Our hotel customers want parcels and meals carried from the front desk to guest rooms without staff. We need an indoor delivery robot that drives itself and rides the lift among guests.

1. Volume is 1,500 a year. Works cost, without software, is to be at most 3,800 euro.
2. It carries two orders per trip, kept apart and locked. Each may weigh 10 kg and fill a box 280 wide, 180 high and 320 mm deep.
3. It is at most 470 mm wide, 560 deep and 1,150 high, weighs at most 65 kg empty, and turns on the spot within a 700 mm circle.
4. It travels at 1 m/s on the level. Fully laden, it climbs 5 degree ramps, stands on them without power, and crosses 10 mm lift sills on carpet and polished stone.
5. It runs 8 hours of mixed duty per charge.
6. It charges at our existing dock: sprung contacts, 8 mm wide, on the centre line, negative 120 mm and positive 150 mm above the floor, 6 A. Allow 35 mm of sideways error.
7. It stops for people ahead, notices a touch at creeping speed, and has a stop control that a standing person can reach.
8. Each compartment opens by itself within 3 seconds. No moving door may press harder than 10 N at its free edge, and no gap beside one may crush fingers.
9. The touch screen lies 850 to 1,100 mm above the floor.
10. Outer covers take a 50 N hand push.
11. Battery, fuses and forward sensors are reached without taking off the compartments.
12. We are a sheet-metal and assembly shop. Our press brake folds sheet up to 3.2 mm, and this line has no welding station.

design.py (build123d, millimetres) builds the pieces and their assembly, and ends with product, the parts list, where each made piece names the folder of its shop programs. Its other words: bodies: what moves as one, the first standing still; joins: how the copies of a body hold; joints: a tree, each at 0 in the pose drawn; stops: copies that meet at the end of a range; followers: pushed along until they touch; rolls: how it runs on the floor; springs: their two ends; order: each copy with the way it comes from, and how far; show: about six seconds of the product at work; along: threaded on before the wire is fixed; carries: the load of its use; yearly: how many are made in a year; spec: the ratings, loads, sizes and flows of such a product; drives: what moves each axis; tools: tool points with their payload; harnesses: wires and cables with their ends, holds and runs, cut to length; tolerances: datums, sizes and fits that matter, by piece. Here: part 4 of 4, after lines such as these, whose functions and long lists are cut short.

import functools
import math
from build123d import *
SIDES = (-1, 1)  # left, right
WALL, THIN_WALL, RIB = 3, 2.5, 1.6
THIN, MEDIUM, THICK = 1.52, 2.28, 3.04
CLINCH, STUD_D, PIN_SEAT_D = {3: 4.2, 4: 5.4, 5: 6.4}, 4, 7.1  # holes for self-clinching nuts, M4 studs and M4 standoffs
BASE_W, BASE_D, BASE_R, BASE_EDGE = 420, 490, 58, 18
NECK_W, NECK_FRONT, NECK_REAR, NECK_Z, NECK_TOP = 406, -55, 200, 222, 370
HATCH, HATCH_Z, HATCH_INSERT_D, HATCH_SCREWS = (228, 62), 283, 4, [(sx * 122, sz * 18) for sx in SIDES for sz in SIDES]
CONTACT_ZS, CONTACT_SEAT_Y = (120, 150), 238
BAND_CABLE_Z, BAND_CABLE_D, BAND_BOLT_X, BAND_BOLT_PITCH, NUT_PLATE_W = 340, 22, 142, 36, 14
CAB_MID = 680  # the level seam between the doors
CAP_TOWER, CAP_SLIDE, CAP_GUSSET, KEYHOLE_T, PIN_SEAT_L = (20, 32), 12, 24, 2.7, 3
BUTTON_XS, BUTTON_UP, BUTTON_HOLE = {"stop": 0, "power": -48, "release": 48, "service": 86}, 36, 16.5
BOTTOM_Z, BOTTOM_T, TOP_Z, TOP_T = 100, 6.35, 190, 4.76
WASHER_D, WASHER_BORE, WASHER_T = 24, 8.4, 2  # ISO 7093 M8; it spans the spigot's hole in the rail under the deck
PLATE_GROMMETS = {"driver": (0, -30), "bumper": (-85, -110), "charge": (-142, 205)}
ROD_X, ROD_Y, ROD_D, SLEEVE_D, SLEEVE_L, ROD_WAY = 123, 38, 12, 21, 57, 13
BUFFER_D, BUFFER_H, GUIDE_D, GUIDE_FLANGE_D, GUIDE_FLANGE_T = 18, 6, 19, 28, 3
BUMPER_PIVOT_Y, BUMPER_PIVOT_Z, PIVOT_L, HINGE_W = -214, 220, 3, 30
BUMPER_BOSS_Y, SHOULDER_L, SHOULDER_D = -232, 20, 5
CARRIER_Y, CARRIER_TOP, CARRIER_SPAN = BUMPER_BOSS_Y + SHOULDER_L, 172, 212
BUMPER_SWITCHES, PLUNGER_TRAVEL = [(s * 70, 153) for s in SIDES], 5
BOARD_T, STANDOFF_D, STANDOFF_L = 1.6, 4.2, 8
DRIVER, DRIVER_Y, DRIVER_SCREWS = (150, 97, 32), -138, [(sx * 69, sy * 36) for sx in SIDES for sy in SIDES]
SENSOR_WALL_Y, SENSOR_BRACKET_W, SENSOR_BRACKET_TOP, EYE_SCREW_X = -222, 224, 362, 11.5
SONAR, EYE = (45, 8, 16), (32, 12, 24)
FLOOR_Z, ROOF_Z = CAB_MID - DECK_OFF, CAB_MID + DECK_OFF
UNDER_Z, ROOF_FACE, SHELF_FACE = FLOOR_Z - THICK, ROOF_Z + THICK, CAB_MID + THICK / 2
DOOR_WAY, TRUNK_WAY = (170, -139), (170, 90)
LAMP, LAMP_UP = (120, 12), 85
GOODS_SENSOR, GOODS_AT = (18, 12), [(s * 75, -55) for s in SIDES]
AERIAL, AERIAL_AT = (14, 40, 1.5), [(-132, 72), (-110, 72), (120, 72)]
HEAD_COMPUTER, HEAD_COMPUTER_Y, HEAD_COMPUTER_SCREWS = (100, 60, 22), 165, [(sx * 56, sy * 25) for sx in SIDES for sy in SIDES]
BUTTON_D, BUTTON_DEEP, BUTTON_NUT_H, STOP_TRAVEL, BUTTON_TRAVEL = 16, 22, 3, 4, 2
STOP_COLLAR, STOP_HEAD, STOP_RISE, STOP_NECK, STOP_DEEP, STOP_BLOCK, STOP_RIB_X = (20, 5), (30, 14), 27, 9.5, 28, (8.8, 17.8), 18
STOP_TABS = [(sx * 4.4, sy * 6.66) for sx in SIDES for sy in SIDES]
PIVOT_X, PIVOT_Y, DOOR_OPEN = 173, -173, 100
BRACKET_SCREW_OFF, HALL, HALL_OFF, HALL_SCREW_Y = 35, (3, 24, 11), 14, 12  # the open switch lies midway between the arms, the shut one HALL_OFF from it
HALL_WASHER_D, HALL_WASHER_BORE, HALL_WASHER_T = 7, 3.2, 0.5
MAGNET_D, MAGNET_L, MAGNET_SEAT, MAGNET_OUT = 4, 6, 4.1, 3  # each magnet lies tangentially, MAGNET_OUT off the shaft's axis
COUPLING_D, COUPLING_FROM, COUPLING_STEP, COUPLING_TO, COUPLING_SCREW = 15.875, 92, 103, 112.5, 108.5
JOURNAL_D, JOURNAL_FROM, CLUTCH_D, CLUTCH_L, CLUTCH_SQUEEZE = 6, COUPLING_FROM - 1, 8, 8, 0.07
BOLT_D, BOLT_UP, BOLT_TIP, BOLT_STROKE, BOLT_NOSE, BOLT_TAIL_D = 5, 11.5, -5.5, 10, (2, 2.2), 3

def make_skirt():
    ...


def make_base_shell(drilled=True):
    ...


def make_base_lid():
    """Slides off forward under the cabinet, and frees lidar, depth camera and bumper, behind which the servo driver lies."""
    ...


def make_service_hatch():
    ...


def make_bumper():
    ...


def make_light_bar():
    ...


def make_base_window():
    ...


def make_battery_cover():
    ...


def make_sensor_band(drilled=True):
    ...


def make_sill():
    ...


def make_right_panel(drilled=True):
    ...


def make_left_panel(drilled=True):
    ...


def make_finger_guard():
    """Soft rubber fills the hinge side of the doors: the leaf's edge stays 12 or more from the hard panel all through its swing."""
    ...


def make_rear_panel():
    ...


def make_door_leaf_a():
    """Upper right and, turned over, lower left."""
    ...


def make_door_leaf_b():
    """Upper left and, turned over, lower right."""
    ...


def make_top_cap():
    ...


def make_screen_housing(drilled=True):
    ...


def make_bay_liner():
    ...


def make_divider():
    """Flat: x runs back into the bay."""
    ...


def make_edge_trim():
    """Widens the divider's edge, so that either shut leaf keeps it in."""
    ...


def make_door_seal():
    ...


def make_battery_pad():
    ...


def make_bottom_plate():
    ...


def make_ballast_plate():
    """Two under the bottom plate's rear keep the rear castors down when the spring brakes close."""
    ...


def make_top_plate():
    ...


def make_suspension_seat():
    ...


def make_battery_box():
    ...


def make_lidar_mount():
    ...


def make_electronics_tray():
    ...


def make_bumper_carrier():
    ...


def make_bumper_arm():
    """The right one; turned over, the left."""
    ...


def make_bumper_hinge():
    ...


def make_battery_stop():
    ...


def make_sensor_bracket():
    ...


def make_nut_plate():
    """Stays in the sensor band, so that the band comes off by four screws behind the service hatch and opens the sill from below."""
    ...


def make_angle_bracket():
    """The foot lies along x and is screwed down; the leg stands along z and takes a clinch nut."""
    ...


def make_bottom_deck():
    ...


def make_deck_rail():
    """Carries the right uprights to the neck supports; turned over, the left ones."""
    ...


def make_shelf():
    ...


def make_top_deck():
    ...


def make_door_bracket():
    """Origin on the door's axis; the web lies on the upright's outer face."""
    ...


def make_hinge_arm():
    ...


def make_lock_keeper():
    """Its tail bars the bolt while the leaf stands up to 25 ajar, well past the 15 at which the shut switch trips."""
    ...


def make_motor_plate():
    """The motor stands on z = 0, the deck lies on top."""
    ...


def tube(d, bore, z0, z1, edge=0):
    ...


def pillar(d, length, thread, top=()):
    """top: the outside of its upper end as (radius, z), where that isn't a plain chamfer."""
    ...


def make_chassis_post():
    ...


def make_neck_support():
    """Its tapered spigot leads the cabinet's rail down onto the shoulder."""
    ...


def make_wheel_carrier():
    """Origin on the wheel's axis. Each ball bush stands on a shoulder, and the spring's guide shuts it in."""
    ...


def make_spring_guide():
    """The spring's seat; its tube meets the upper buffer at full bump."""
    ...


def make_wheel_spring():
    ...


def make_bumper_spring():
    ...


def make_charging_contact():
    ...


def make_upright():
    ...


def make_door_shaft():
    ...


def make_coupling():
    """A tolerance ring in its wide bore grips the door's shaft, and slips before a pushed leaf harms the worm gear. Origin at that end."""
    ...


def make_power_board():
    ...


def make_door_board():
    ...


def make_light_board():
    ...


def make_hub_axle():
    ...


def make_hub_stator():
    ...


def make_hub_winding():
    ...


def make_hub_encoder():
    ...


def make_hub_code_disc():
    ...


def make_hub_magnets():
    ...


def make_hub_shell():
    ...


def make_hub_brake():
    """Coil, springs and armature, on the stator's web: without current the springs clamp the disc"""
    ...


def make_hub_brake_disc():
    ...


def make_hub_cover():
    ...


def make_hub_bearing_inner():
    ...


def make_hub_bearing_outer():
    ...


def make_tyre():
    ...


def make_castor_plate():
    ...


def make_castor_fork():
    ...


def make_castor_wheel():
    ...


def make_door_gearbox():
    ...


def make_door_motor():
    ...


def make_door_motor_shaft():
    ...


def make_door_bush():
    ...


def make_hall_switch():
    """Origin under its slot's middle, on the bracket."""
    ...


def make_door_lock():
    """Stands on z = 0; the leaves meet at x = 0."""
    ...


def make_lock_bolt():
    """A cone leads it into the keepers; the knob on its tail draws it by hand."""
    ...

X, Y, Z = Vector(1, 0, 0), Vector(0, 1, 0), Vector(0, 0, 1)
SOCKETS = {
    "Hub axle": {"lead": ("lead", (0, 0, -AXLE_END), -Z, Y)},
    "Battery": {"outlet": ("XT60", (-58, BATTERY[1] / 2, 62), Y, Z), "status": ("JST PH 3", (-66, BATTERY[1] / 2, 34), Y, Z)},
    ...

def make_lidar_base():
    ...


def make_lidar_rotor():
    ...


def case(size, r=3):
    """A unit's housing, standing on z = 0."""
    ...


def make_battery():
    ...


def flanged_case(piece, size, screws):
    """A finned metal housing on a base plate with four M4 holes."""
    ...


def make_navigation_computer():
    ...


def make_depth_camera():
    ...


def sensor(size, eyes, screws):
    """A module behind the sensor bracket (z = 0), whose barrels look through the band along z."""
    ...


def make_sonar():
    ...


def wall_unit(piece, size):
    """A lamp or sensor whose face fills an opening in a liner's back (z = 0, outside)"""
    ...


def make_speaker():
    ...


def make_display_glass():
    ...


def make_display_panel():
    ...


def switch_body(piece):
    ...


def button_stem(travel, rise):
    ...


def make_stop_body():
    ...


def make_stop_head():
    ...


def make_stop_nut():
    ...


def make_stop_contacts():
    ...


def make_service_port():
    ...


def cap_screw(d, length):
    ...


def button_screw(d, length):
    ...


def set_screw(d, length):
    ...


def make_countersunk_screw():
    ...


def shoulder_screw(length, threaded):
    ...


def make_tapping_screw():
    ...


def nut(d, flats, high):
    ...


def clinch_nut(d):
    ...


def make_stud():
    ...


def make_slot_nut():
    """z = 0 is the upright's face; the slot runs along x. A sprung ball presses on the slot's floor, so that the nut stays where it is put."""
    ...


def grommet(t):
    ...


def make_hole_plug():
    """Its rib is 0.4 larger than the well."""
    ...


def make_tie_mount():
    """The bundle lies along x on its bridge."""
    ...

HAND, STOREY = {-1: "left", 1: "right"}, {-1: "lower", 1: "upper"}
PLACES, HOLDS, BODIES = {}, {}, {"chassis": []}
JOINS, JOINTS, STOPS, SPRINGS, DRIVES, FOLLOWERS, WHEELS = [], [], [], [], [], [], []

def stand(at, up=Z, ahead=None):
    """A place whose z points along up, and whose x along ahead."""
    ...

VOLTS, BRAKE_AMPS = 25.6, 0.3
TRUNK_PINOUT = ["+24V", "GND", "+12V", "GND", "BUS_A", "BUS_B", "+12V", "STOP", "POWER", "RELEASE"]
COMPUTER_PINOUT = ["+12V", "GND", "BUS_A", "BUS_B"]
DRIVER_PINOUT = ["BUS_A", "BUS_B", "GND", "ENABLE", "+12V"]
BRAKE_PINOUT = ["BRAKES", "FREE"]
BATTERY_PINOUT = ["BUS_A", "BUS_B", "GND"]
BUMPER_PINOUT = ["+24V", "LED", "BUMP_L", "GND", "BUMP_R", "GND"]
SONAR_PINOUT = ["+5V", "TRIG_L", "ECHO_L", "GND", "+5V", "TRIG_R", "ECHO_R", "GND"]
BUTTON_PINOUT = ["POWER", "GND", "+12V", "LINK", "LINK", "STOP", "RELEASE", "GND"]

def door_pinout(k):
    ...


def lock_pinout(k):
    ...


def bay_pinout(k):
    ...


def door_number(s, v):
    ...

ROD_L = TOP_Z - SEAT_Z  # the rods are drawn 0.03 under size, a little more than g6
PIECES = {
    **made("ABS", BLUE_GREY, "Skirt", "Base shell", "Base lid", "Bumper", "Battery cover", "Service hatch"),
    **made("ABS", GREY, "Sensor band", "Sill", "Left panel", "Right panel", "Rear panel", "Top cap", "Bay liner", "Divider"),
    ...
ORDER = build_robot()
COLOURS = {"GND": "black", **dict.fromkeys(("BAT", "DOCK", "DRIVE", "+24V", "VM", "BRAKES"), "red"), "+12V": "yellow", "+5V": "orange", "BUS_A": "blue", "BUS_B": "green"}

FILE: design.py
def plug(copy, name=None, **more):
    """An end at a bought unit's socket, or at its only one."""
    piece, number = copy.rsplit("-", 1)
    by, at, out, row = SOCKETS[piece][name or next(iter(SOCKETS[piece]))]
    mouth = Plane(PLACES[piece][int(number) - 1] * stand(at, out, row))
    return {"on": copy, "by": by, "at": mouth.origin, "out": mouth.z_dir, "row": mouth.x_dir, **more}


def header(board, ref, **more):
    return {"board": board + " board-1", "ref": ref, **more}


def wires(nets, start, end, size, amps, first=1):
    """The nets in turn, from pin first of one end to pin 1 onward of the other."""
    return [[net, f"{start}.{first + k}", f"{end}.{k + 1}", f"{size} {COLOURS.get(net, ('white', 'grey', 'violet', 'brown')[k % 4])}", amps] for k, net in enumerate(nets)]


def shared(nets, start, *loads):
    """One socket's pins dealt out in turn; each load is (end, pins, wire size, amps)."""
    result = []
    for end, pins, size, amps in loads:
        result += wires(nets[len(result):][:pins], start, end, size, amps, len(result) + 1)
    return result


def harness(name, after, ends, runs, breakouts=None, **conductors):
    stops = [stop for run in runs for stop in (run["via"] if isinstance(run, dict) else run) if isinstance(stop, str)]
    holds = {stop: HOLDS[stop] for stop in stops if stop in HOLDS and stop not in ends}
    holds |= {stop: {"at": at, "along": along} for stop, (at, along) in (breakouts or {}).items()}
    return {"name": name, "after": after, "ends": ends, "holds": holds, "runs": runs, **conductors}


def patch(name, after, a, b, via, kind="USB cable", d=3.5, amps=0.5):
    return harness(name, after, {"a": a, "b": b}, [["a", *via, "b"]], cables=[{"kind": kind, "d": d, "from": "a", "to": "b", "amps": amps}])


def through(name):
    return [*PLATE_GROMMETS[name], TOP_Z]


def brake_plug(s, out, mate):
    """One half of the inline pair between a hub's lead and the brakes' harness."""
    return {"by": "JST SM 2", "at": [s * 52, -45, 165], "out": out, "row": Y, "mates": mate}


def wheel_harness(s):
    hand, tie = HAND[s], HAND[s] + " wheel"
    ends = {"motor": plug(f"Hub axle-{1 + (s > 0)}", pitch=0.4), "phases": plug("Servo driver-1", hand + " phases", keyed="length"), "sensors": plug("Servo driver-1", hand + " sensors", keyed="length"), "brake": brake_plug(s, X * s, "Brakes." + hand)}
    runs = [{"via": ["motor", 90, [s * 64, -2, 102], tie], "cover": "braid"}, [tie, 50, "phases"], [tie, 70, "sensors"], [tie, 90, [s * 70, -60, 140], "brake"]]
    nets = ["U", "V", "W", "+5V", "GND", "HALL_U", "HALL_V", "HALL_W", "CODE_A", "CODE_B", *BRAKE_PINOUT]
    loads = ("phases", 3, "AWG16 silicone", 10.4), ("sensors", 7, "AWG28 silicone", 0.05), ("brake", 2, "AWG26 silicone", BRAKE_AMPS)
    return harness(tie.capitalize(), "Servo driver-1", ends, runs, wires=shared(nets, "motor", *loads))


def base_harnesses():
    tray, shell = "@tray unit", "@base shell unit"
    rings = {name: {"on": f"Charging contact-{k + 1}", "by": "ring M4", "at": [0, CONTACT_SEAT_Y, CONTACT_ZS[k]], "out": -X, "row": -Y} for k, name in enumerate(("minus", "plus"))}
    pack = {end: plug("Battery-1", socket, after="Battery-1") for end, socket in (("pack", "outlet"), ("status", "status"))}
    return [
        harness("Driver", tray, {"outlet": header("Power", "J2"), "control": header("Power", "J6"), "supply": plug("Servo driver-1", "supply"), "bus": plug("Servo driver-1", "bus")},
                [["outlet", 100, [-4, 55, 250], "driver"], {"via": ["control", 100, [6, 58, 238], "driver"], "cover": "twisted"}, ["driver", 110, through("driver"), "fork"],
                 ["fork", 58, "supply"], {"via": ["fork", 70, "bus"], "cover": "twisted"}], {"fork": ([0, -34, 140], Z)},
                wires=wires(["GND", "DRIVE"], "outlet", "supply", "AWG12 silicone", 19.5) + wires(DRIVER_PINOUT, "control", "bus", "AWG24", 0.25)),
        harness("Brakes", tray, {"board": header("Power", "J10"), **{HAND[s]: brake_plug(s, X * -s, HAND[s].capitalize() + " wheel.brake") for s in SIDES}},
                [["board", 140, [12, 70, 245], "brakes", 75, [8, -26, TOP_Z], "fork"], ["fork", 60, "left"], ["fork", 42, "right"]], {"fork": ([10, -22, 165], Z)},
                wires=shared(2 * BRAKE_PINOUT, "board", ("left", 2, "AWG26", BRAKE_AMPS), ("right", 2, "AWG26", BRAKE_AMPS))),
        harness("Bumper", tray, {"board": header("Power", "J7"), "light": header("Light", "J1"), "left": plug("Bumper switch-1", keyed="length"), "right": plug("Bumper switch-2", keyed="length")},
                [["board", 85, [-103, 55, 235], "bumper 1", 85, "bumper 2", 130, through("bumper"), [-65, -140, 178], "left switch", 62, "right switch", 100, "right"],
                 ["left switch", 100, [-15, -155, 175], [-62, -165, 160], "left"], ["left switch", 135, [0, -170, 160], [0, CARRIER_Y, 140], "light"]],
                wires=shared(BUMPER_PINOUT, "board", ("light", 2, "AWG24 silicone", 0.1), ("left", 2, "AWG26", 0.01), ("right", 2, "AWG26", 0.01))),
        harness("Battery and dock", tray, {"inlet": header("Power", "J1"), "charge": header("Power", "J3"), "gauge": header("Power", "J9"), **pack, **rings},
                [["inlet", 180, [-95, 62, 262], [-145, 75, 220], "dock", 115, through("charge"), "fork"], ["charge", 95, [-136, 92, 245], "dock"], ["fork", 85, [-75, 229, 170], "pack"], ["fork", 125, "plus"], ["fork", 130, "minus"],
                 {"via": ["gauge", 140, [-130, 66, 240], "dock"], "cover": "twisted"}, {"via": ["fork", 70, "status"], "cover": "twisted"}],
                {"fork": ([-122, 212, 160], X)},
                wires=wires(["GND", "BAT"], "pack", "inlet", "AWG12 silicone", 21) + wires(BATTERY_PINOUT, "gauge", "status", "AWG26", 0.05)
                + shared(["DOCK", "GND"], "charge", ("plus", 1, "AWG18 silicone", 6), ("minus", 1, "AWG18 silicone", 6))),
        harness("Navigation computer", tray, {"board": header("Power", "J5"), "computer": plug("Navigation computer-1", "supply")},
                [{"via": ["board", 110, [22, 110, 272], "computer"], "cover": "twisted"}], wires=wires(COMPUTER_PINOUT, "board", "computer", "AWG22", 1.2)),
        patch("Lidar", tray, plug("Lidar base-1"), plug("Navigation computer-1", "lidar"), [100, "lidar", 80]),
        patch("Depth camera", tray, plug("Depth camera-1"), plug("Navigation computer-1", "depth camera"), [58, "depth 1", 140, "depth 2", 80]),
        patch("Front camera", shell, plug("Front camera-1"), plug("Navigation computer-1", "camera"), [90, "camera", 145, [4, NECK_FRONT, BAND_CABLE_Z], "camera neck", 200, [25, -15, 262], [65, 55, 305]]),
        harness("Sonars", shell, {"board": header("Power", "J8"), "left": plug("Sonar-1", keyed="colour"), "right": plug("Sonar-2", keyed="colour")},
                [{"via": ["board", 185, [-20, 110, 250], "sonars plate", 130, "sonars neck", 145, [-4, NECK_FRONT, BAND_CABLE_Z], "sonars"], "cover": "braid"}, ["sonars", 100, "left"], ["sonars", 135, "right"]],
                wires=shared(SONAR_PINOUT, "board", ("left", 4, "AWG26", 0.02), ("right", 4, "AWG26", 0.02))),
    ]


def door_harness(s):
    hand, ends, conductors = HAND[s], {}, []
    first, second, floor = (f"{hand} {name}" for name in ("doors 1", "doors 2", "floor"))
    hinges, below = ({v: f"{STOREY[v]} {hand} hinge {k}" for v in SIDES} for k in (1, 2))
    roof, shelf, under = ([s * DOOR_WAY[0], DOOR_WAY[1], z] for z in (ROOF_Z, CAB_MID, FLOOR_Z))
    runs = [{"via": [first, 90, second, 185, [s * 150, -135, 930], roof, hinges[1], 85, below[1], 147, shelf, hinges[-1]], "cover": "braid"},
            [hinges[-1], 85, below[-1], 133, under, floor, 70, [s * 85, -158, 438], "lower motor"], [second, 95, [s * 88, -160, 922], "upper motor"]]
    for v in SIDES:
        storey, number, socket = STOREY[v], door_number(s, v), {(-1, -1): 1, (-1, 1): 2, (1, 1): 3, (1, -1): 4}[s, v]
        ends |= {storey: header("Door", f"J{socket + 1}", keyed="colour"), storey + " motor": plug(f"Door motor-{number}", keyed="length"),
                 storey + " shut": plug(f"Hall switch-{2 * number - 1}", keyed="colour"), storey + " open": plug(f"Hall switch-{2 * number}", keyed="colour")}
        runs += [[storey, 70, first], [hinges[v], 53 - s * HALL_OFF, storey + " shut"], [hinges[v], 53, storey + " open"]]
        conductors += shared(door_pinout(socket), storey, (storey + " motor", 2, "AWG24", 0.33), (storey + " shut", 3, "AWG26", 0.01), (storey + " open", 3, "AWG26", 0.01))
    lock = 1 + (s > 0)  # the lower one lies on the left, the upper on the right
    ends |= {"bolt": header("Door", f"J{9 + lock}", keyed="colour"), "lock": plug(f"Door lock-{lock}", keyed="length")}
    runs += [["bolt", 85, first], [first, 90, "upper lock", 75, "lock"] if s > 0 else [floor, 105, "lock"]]
    conductors += wires(lock_pinout(lock), "bolt", "lock", "AWG26", 0.21)
    return harness(hand.capitalize() + " doors", "Door lock-2", ends, runs, wires=conductors)


def bay_harness(v):
    storey, number = STOREY[v], 1 + (v > 0)
    lamp, goods = storey + " lamp", storey + " goods"
    ends = {"board": header("Door", f"J{5 + number}", keyed="colour"), "lamp": plug(f"Bay lamp-{number}"), "left": plug(f"Goods sensor-{2 * number - 1}", keyed="colour"), "right": plug(f"Goods sensor-{2 * number}", keyed="colour")}
    down = ["drop 1", 106, "drop 2", 135, [-12, 214, 712], [-12, 214, CAB_MID]] if v < 0 else []
    runs = [{"via": ["board", 115, [v * 80, 135, 936], HAND[v] + " bay", 135, [v * 55, 209, 908], *down, lamp], "cover": "braid"},
            [lamp, 85, "lamp"], [lamp, 71, goods], [goods, 115 if v > 0 else 85, "left"], [goods, 85 if v > 0 else 115, "right"]]
    return harness(storey.capitalize() + " bay", "Sill-1", ends, runs, wires=shared(bay_pinout(number), "board", ("lamp", 2, "AWG26", 0.05), ("left", 3, "AWG26", 0.02), ("right", 3, "AWG26", 0.02)))


def climb(s):
    """From the base up a rear upright to the top deck."""
    ways = [[s * TRUNK_WAY[0], TRUNK_WAY[1], z] for z in (FLOOR_Z, CAB_MID, ROOF_Z)]
    return [ways[0], f"lower {HAND[s]} upright", 275, ways[1], f"upper {HAND[s]} upright"], ways[2]


def head_harnesses():
    computer, cabinet = "Display computer-1", "@cabinet"
    (left, left_top), (right, right_top) = (climb(s) for s in SIDES)
    heavy, light = (wires(TRUNK_PINOUT, "base", "head", size, amps) for size, amps in (("AWG22", 1.1), ("AWG26", 2 * BRAKE_AMPS)))
    tabs = PLACES["Emergency stop contacts"][0] * stand((0, 0, -STOP_DEEP - 1), -Z, X)
    stop = {"on": "Emergency stop contacts-1", "by": "spade 2.8", "at": tabs.position, "out": Plane(tabs).z_dir, "row": X, "pins": {str(k): (tabs * Pos(*p)).position for k, p in enumerate(STOP_TABS, 1)}}
    bus = {"kind": "2x0.14 twisted pair", "d": 2.2, "from": "base", "to": "head", "cores": [[net, pin, pin, COLOURS[net], 0.05] for net, pin in (("BUS_A", "5"), ("BUS_B", "6"))]}
    return [
        harness("Display computer", "Sill-1", {"board": header("Door", "J9"), "computer": plug(computer, "supply")},
                [{"via": ["board", 80, [5, 102, 942], "computer"], "cover": "twisted"}], wires=wires(COMPUTER_PINOUT, "board", "computer", "AWG22", 1.1)),
        harness("Speakers", "Sill-1", {"computer": plug(computer, "speakers"), "left": plug("Speaker-1", pitch=1), "right": plug("Speaker-2", pitch=1)},
                [["computer", 40, "fork"], ["fork", 95, "left"], ["fork", 95, "right"]], {"fork": ([0, 214, 895], Z)},
                wires=shared(["LEFT+", "LEFT-", "RIGHT+", "RIGHT-"], "computer", ("left", 2, "AWG26", 0.5), ("right", 2, "AWG26", 0.5))),
        *(patch(f"Aerial {k}", "Sill-1", plug(f"Aerial-{k}"), plug(computer, f"aerial {k}", exit=Y, keyed="colour"), [150, [math.copysign(66, x), 212, 885]], "coax", 1.13, 0.1)
          for k, (x, _) in enumerate(AERIAL_AT, 1)),
        harness("Trunk", "Sill-1", {"base": header("Power", "J4"), "head": header("Door", "J1")},
                [{"via": ["base", 470, [-60, 110, 340], *left, 253, left_top, [-145, 86, 936], [-95, 79, 950], "head"], "cover": "braid"}], wires=heavy[:4] + heavy[6:8] + light[8:], cables=[bus]),
        patch("Link", "Sill-1", plug("Navigation computer-1", "link"), plug(computer, "link"), [430, [50, 110, 360], *right, 295, right_top, [150, 135, 940]], "Cat6", 4, 0.1),
        patch("Display", cabinet, plug(computer, "display"), plug("Display panel-1"), [130, "left usb", 215, [-95, -60, 945]], amps=0.8),
        patch("Service port", cabinet, plug(computer, "service"), plug("Service port-1"), [130, "right usb", 175, [90, -60, 928]]),
        harness("Buttons", cabinet, {"board": header("Door", "J8"), "power": plug("Push button-1", keyed="colour"), "stop": stop, "release": plug("Release button-1", keyed="colour")},
                [["board", 60, "buttons"], *(["buttons", 115, [BUTTON_XS[name] / 2, -60, 928], name] for name in ("power", "stop", "release"))],
                wires=shared(BUTTON_PINOUT, "board", ("power", 2, "AWG26", 0.01), ("stop", 4, "AWG22", 0.12), ("release", 2, "AWG24", 2 * BRAKE_AMPS))),
    ]


HARNESSES = [*map(wheel_harness, SIDES), *base_harnesses(), *map(door_harness, SIDES), *map(bay_harness, SIDES), *head_harnesses()]


def copies(piece, shape):
    return [place * shape for place in PLACES[piece]]


if __name__ == "__main__":
    assembly = Compound(children=[
        *copies("Skirt", make_skirt()),  # Skirt
        *copies("Base shell", make_base_shell()),  # Base shell
        *copies("Base lid", make_base_lid()),  # Base lid
        *copies("Bumper", make_bumper()),  # Bumper
        *copies("Light bar", make_light_bar()),  # Light bar
        *copies("Base window", make_base_window()),  # Base window
        *copies("Battery cover", make_battery_cover()),  # Battery cover
        *copies("Service hatch", make_service_hatch()),  # Service hatch
        *copies("Sensor band", make_sensor_band()),  # Sensor band
        *copies("Sill", make_sill()),  # Sill
        *copies("Left panel", make_left_panel()),  # Left panel
        *copies("Right panel", make_right_panel()),  # Right panel
        *copies("Finger guard", make_finger_guard()),  # Finger guard
        *copies("Rear panel", make_rear_panel()),  # Rear panel
        *copies("Top cap", make_top_cap()),  # Top cap
        *copies("Screen housing", make_screen_housing()),  # Screen housing
        *copies("Door leaf A", make_door_leaf_a()),  # Door leaf A
        *copies("Door leaf B", make_door_leaf_b()),  # Door leaf B
        *copies("Bay liner", make_bay_liner()),  # Bay liner
        *copies("Divider", make_divider()),  # Divider
        *copies("Door seal", make_door_seal()),  # Door seal
        *copies("Bottom plate", make_bottom_plate()),  # Bottom plate
        *copies("Ballast plate", make_ballast_plate()),  # Ballast plate
        *copies("Top plate", make_top_plate()),  # Top plate
        *copies("Chassis post", make_chassis_post()),  # Chassis post
        *copies("Neck support", make_neck_support()),  # Neck support
        *copies("Suspension seat", make_suspension_seat()),  # Suspension seat
        *copies("Wheel carrier", make_wheel_carrier()),  # Wheel carrier
        *copies("Spring guide", make_spring_guide()),  # Spring guide
        *copies("Wheel spring", make_wheel_spring()),  # Wheel spring
        *copies("Bumper spring", make_bumper_spring()),  # Bumper spring
        *copies("Bumper carrier", make_bumper_carrier()),  # Bumper carrier
        *copies("Bumper arm", make_bumper_arm()),  # Bumper arm
        *copies("Bumper hinge", make_bumper_hinge()),  # Bumper hinge
        *copies("Battery stop", make_battery_stop()),  # Battery stop
        *copies("Battery pad", make_battery_pad()),  # Battery pad
        *copies("Battery box", make_battery_box()),  # Battery box
        *copies("Charging contact", make_charging_contact()),  # Charging contact
        *copies("Lidar mount", make_lidar_mount()),  # Lidar mount
        *copies("Sensor bracket", make_sensor_bracket()),  # Sensor bracket
        *copies("Nut plate", make_nut_plate()),  # Nut plate
        *copies("Electronics tray", make_electronics_tray()),  # Electronics tray
        *copies("Angle bracket", make_angle_bracket()),  # Angle bracket
        *copies("Bottom deck", make_bottom_deck()),  # Bottom deck
        *copies("Deck rail", make_deck_rail()),  # Deck rail
        *copies("Shelf", make_shelf()),  # Shelf
        *copies("Top deck", make_top_deck()),  # Top deck
        *copies("Upright", make_upright()),  # Upright
        *copies("Door bracket", make_door_bracket()),  # Door bracket
        *copies("Door shaft", make_door_shaft()),  # Door shaft
        *copies("Coupling", make_coupling()),  # Coupling
        *copies("Hinge arm", make_hinge_arm()),  # Hinge arm
        *copies("Motor plate", make_motor_plate()),  # Motor plate
        *copies("Lock keeper", make_lock_keeper()),  # Lock keeper
        *copies("Power board", make_power_board()),  # Power board
        *copies("Door board", make_door_board()),  # Door board
        *copies("Light board", make_light_board()),  # Light board
        *copies("Hub axle", make_hub_axle()),  # Hub axle
        *copies("Hub stator", make_hub_stator()),  # Hub stator
        *copies("Hub winding", make_hub_winding()),  # Hub winding
        *copies("Hub encoder", make_hub_encoder()),  # Hub encoder
        *copies("Hub code disc", make_hub_code_disc()),  # Hub code disc
        *copies("Hub magnets", make_hub_magnets()),  # Hub magnets
        *copies("Hub brake", make_hub_brake()),  # Hub brake
        *copies("Hub brake disc", make_hub_brake_disc()),  # Hub brake disc
        *copies("Hub shell", make_hub_shell()),  # Hub shell
        *copies("Hub cover", make_hub_cover()),  # Hub cover
        *copies("Hub bearing inner", make_hub_bearing_inner()),  # Hub bearing inner
        *copies("Hub bearing outer", make_hub_bearing_outer()),  # Hub bearing outer
        *copies("Tyre", make_tyre()),  # Tyre
        *copies("Castor plate", make_castor_plate()),  # Castor plate
        *copies("Castor fork", make_castor_fork()),  # Castor fork
        *copies("Castor wheel", make_castor_wheel()),  # Castor wheel
        *copies("Door gearbox", make_door_gearbox()),  # Door gearbox
        *copies("Door motor", make_door_motor()),  # Door motor
        *copies("Door motor shaft", make_door_motor_shaft()),  # Door motor shaft
        *copies("Door bush", make_door_bush()),  # Door bush
        *copies("Hall switch", make_hall_switch()),  # Hall switch
        *copies("Door lock", make_door_lock()),  # Door lock
        *copies("Lock bolt", make_lock_bolt()),  # Lock bolt
        *copies("Edge trim", make_edge_trim()),  # Edge trim
        *copies("Lidar base", make_lidar_base()),  # Lidar base
        *copies("Lidar rotor", make_lidar_rotor()),  # Lidar rotor
        *copies("Battery", make_battery()),  # Battery
        *copies("Navigation computer", make_navigation_computer()),  # Navigation computer
        *copies("Depth camera", make_depth_camera()),  # Depth camera
        *copies("Speaker", make_speaker()),  # Speaker
        *copies("Display glass", make_display_glass()),  # Display glass
        *copies("Display panel", make_display_panel()),  # Display panel
        *copies("Service port", make_service_port()),  # Service port
        *copies("Hole plug", make_hole_plug()),  # Hole plug
        *copies("Tie mount", make_tie_mount()),  # Tie mount
        *copies("Slot nut", make_slot_nut()),  # Slot nut
        *copies("Shoulder screw", shoulder_screw(SHOULDER_L, 6)),  # Shoulder screw
        *copies("Short shoulder screw", shoulder_screw(PIVOT_L, 5)),  # Short shoulder screw
        *copies("Tapping screw", make_tapping_screw()),  # Tapping screw
        *copies("Countersunk screw", make_countersunk_screw()),  # Countersunk screw
        *copies("Guide rod", pillar(ROD_D - 0.03, ROD_L, 6)),  # Guide rod
        *copies("Linear ball bush", tube(SLEEVE_D - 0.01, ROD_D, 0, SLEEVE_L, 0.4)),  # Linear ball bush
        *copies("Buffer", tube(BUFFER_D, ROD_D - 0.4, 0, BUFFER_H)),  # Buffer
        *copies("Rod magnet", tube(MAGNET_D, 0, 0, MAGNET_L)),  # Rod magnet
        *copies("Tolerance ring", tube(CLUTCH_D + CLUTCH_SQUEEZE, JOURNAL_D - CLUTCH_SQUEEZE, 0, CLUTCH_L)),  # Tolerance ring
        *copies("Servo driver", flanged_case("Servo driver", DRIVER, DRIVER_SCREWS)),  # Servo driver
        *copies("Display computer", flanged_case("Display computer", HEAD_COMPUTER, HEAD_COMPUTER_SCREWS)),  # Display computer
        *copies("Front camera", sensor(EYE, [0], [-EYE_SCREW_X, EYE_SCREW_X])),  # Front camera
        *copies("Sonar", make_sonar()),  # Sonar
        *copies("Bay lamp", wall_unit("Bay lamp", LAMP)),  # Bay lamp
        *copies("Goods sensor", wall_unit("Goods sensor", GOODS_SENSOR)),  # Goods sensor
        *copies("Aerial", case(AERIAL, 1)),  # Aerial
        *copies("Emergency stop button", make_stop_body()),  # Emergency stop button
        *copies("Emergency stop head", make_stop_head()),  # Emergency stop head
        *copies("Emergency stop nut", make_stop_nut()),  # Emergency stop nut
        *copies("Emergency stop contacts", make_stop_contacts()),  # Emergency stop contacts
        *copies("Push button", switch_body("Push button")),  # Push button
        *copies("Push button cap", button_stem(BUTTON_TRAVEL, 2.5)),  # Push button cap
        *copies("Release button", switch_body("Release button")),  # Release button
        *copies("Release button cap", button_stem(BUTTON_TRAVEL, 2.5)),  # Release button cap
        *copies("Bumper switch", switch_body("Bumper switch")),  # Bumper switch
        *copies("Bumper switch plunger", button_stem(PLUNGER_TRAVEL, SHOULDER_L - THICK)),  # Bumper switch plunger
        *copies("Panel nut", nut(BUTTON_D, 19, BUTTON_NUT_H)),  # Panel nut
        *copies("Plate grommet", grommet(TOP_T)),  # Plate grommet
        *copies("Deck grommet", grommet(THICK)),  # Deck grommet
        *copies("Insert", tube(5, 4, -6, 0)),  # Insert
        *copies("Hatch insert", tube(HATCH_INSERT_D, 3, -3, 0)),  # Hatch insert
        *copies("Stud", make_stud()),  # Stud
        *copies("Clinch nut M3", clinch_nut(3)),  # Clinch nut M3
        *copies("Clinch nut M4", clinch_nut(4)),  # Clinch nut M4
        *copies("Clinch nut M5", clinch_nut(5)),  # Clinch nut M5
        *copies("Standoff", tube(STANDOFF_D, 3, 0, STANDOFF_L)),  # Standoff
        *copies("Flush standoff", tube(PIN_SEAT_D, 4, 0, PIN_SEAT_L)),  # Flush standoff
        *copies("Large washer M8", tube(WASHER_D, WASHER_BORE, 0, WASHER_T)),  # Large washer M8
        *copies("Washer M3", tube(HALL_WASHER_D, HALL_WASHER_BORE, 0, HALL_WASHER_T)),  # Washer M3
        *copies("Nut M4", nut(4, 7, 5)),  # Nut M4
        *copies("Screw M3x6", button_screw(3, 6)),  # Screw M3x6
        *copies("Screw M4x6", button_screw(4, 6)),  # Screw M4x6
        *copies("Screw M4x8", button_screw(4, 8)),  # Screw M4x8
        *copies("Screw M4x12", button_screw(4, 12)),  # Screw M4x12
        *copies("Screw M5x8", button_screw(5, 8)),  # Screw M5x8
        *copies("Screw M6x8", button_screw(6, 8)),  # Screw M6x8
        *copies("Screw M5x12", button_screw(5, 12)),  # Screw M5x12
        *copies("Screw M6x10", button_screw(6, 10)),  # Screw M6x10
        *copies("Screw M3x8", cap_screw(3, 8)),  # Screw M3x8
        *copies("Screw M4x10", cap_screw(4, 10)),  # Screw M4x10
        *copies("Screw M5x16", cap_screw(5, 16)),  # Screw M5x16

        *copies("Screw M6x16", cap_screw(6, 16)),  # Screw M6x16
        *copies("Screw M6x20", cap_screw(6, 20)),  # Screw M6x20
        *copies("Screw M8x20", cap_screw(8, 20)),  # Screw M8x20
        *copies("Set screw M4x5", set_screw(4, 5)),  # Set screw M4x5
        *copies("Set screw M8x12", set_screw(8, 12)),  # Set screw M8x12
    ])

DOORS = {v: [f"{STOREY[v]} {HAND[s]} door" for s in SIDES] for v in SIDES}
BAY_FLOORS = {"Bay liner-1": FLOOR_Z + WALL, "Bay liner-2": SHELF_FACE + WALL}
product = {
    "name": "Hotel delivery robot",
    "yearly": 1500,
    "pieces": PIECES,
    "bodies": BODIES,
    "joins": JOINS,
    "joints": JOINTS,
    "stops": STOPS,
    "springs": SPRINGS,
    "followers": FOLLOWERS,
    "drives": DRIVES,
    "rolls": {"along": -Y, "wheels": WHEELS},
    "tools": [{"on": liner, "at": [0, 0, z], "payload_kg": 10} for liner, z in BAY_FLOORS.items()],
    "carries": [{"on": [liner], "newtons": 100} for liner in BAY_FLOORS],
    "tolerances": {
        "Door shaft": {"features": [{"at": [JOURNAL_D / 2, 0, COUPLING_FROM + CLUTCH_L / 2], "size": "h7"}]},
        "Coupling": {"features": [{"at": [CLUTCH_D / 2, 0, CLUTCH_L / 2], "size": "H7"}]},
    },
    "order": ORDER,
    "harnesses": HARNESSES,
    "show": [
        {"move": {"roll": 500, "lidar": 1080}, "light": True, "seconds": 1.5},
        {"move": {"upper lock": BOLT_STROKE}, "seconds": 0.2},
        {"move": {**dict.fromkeys(DOORS[1], DOOR_OPEN), "lidar": 2160}, "seconds": 2.1},
        {"move": {"lower lock": BOLT_STROKE}, "seconds": 0.2},
        {"move": {**dict.fromkeys(DOORS[-1], DOOR_OPEN), "lidar": 3240}, "seconds": 2.1},
        {"move": {**dict.fromkeys(DOORS[1] + DOORS[-1], 0), "lidar": 4320}, "seconds": 2.1},
        {"move": {"upper lock": 0, "lower lock": 0}, "seconds": 0.2},
        {"move": {"roll": 0, "lidar": 5400}, "seconds": 1.5},
    ],
    "spec": {"size": [BASE_W, 500, 1020], "grams": 60000, "volts": VOLTS, "watts": 48, "run_hours": 8},
}
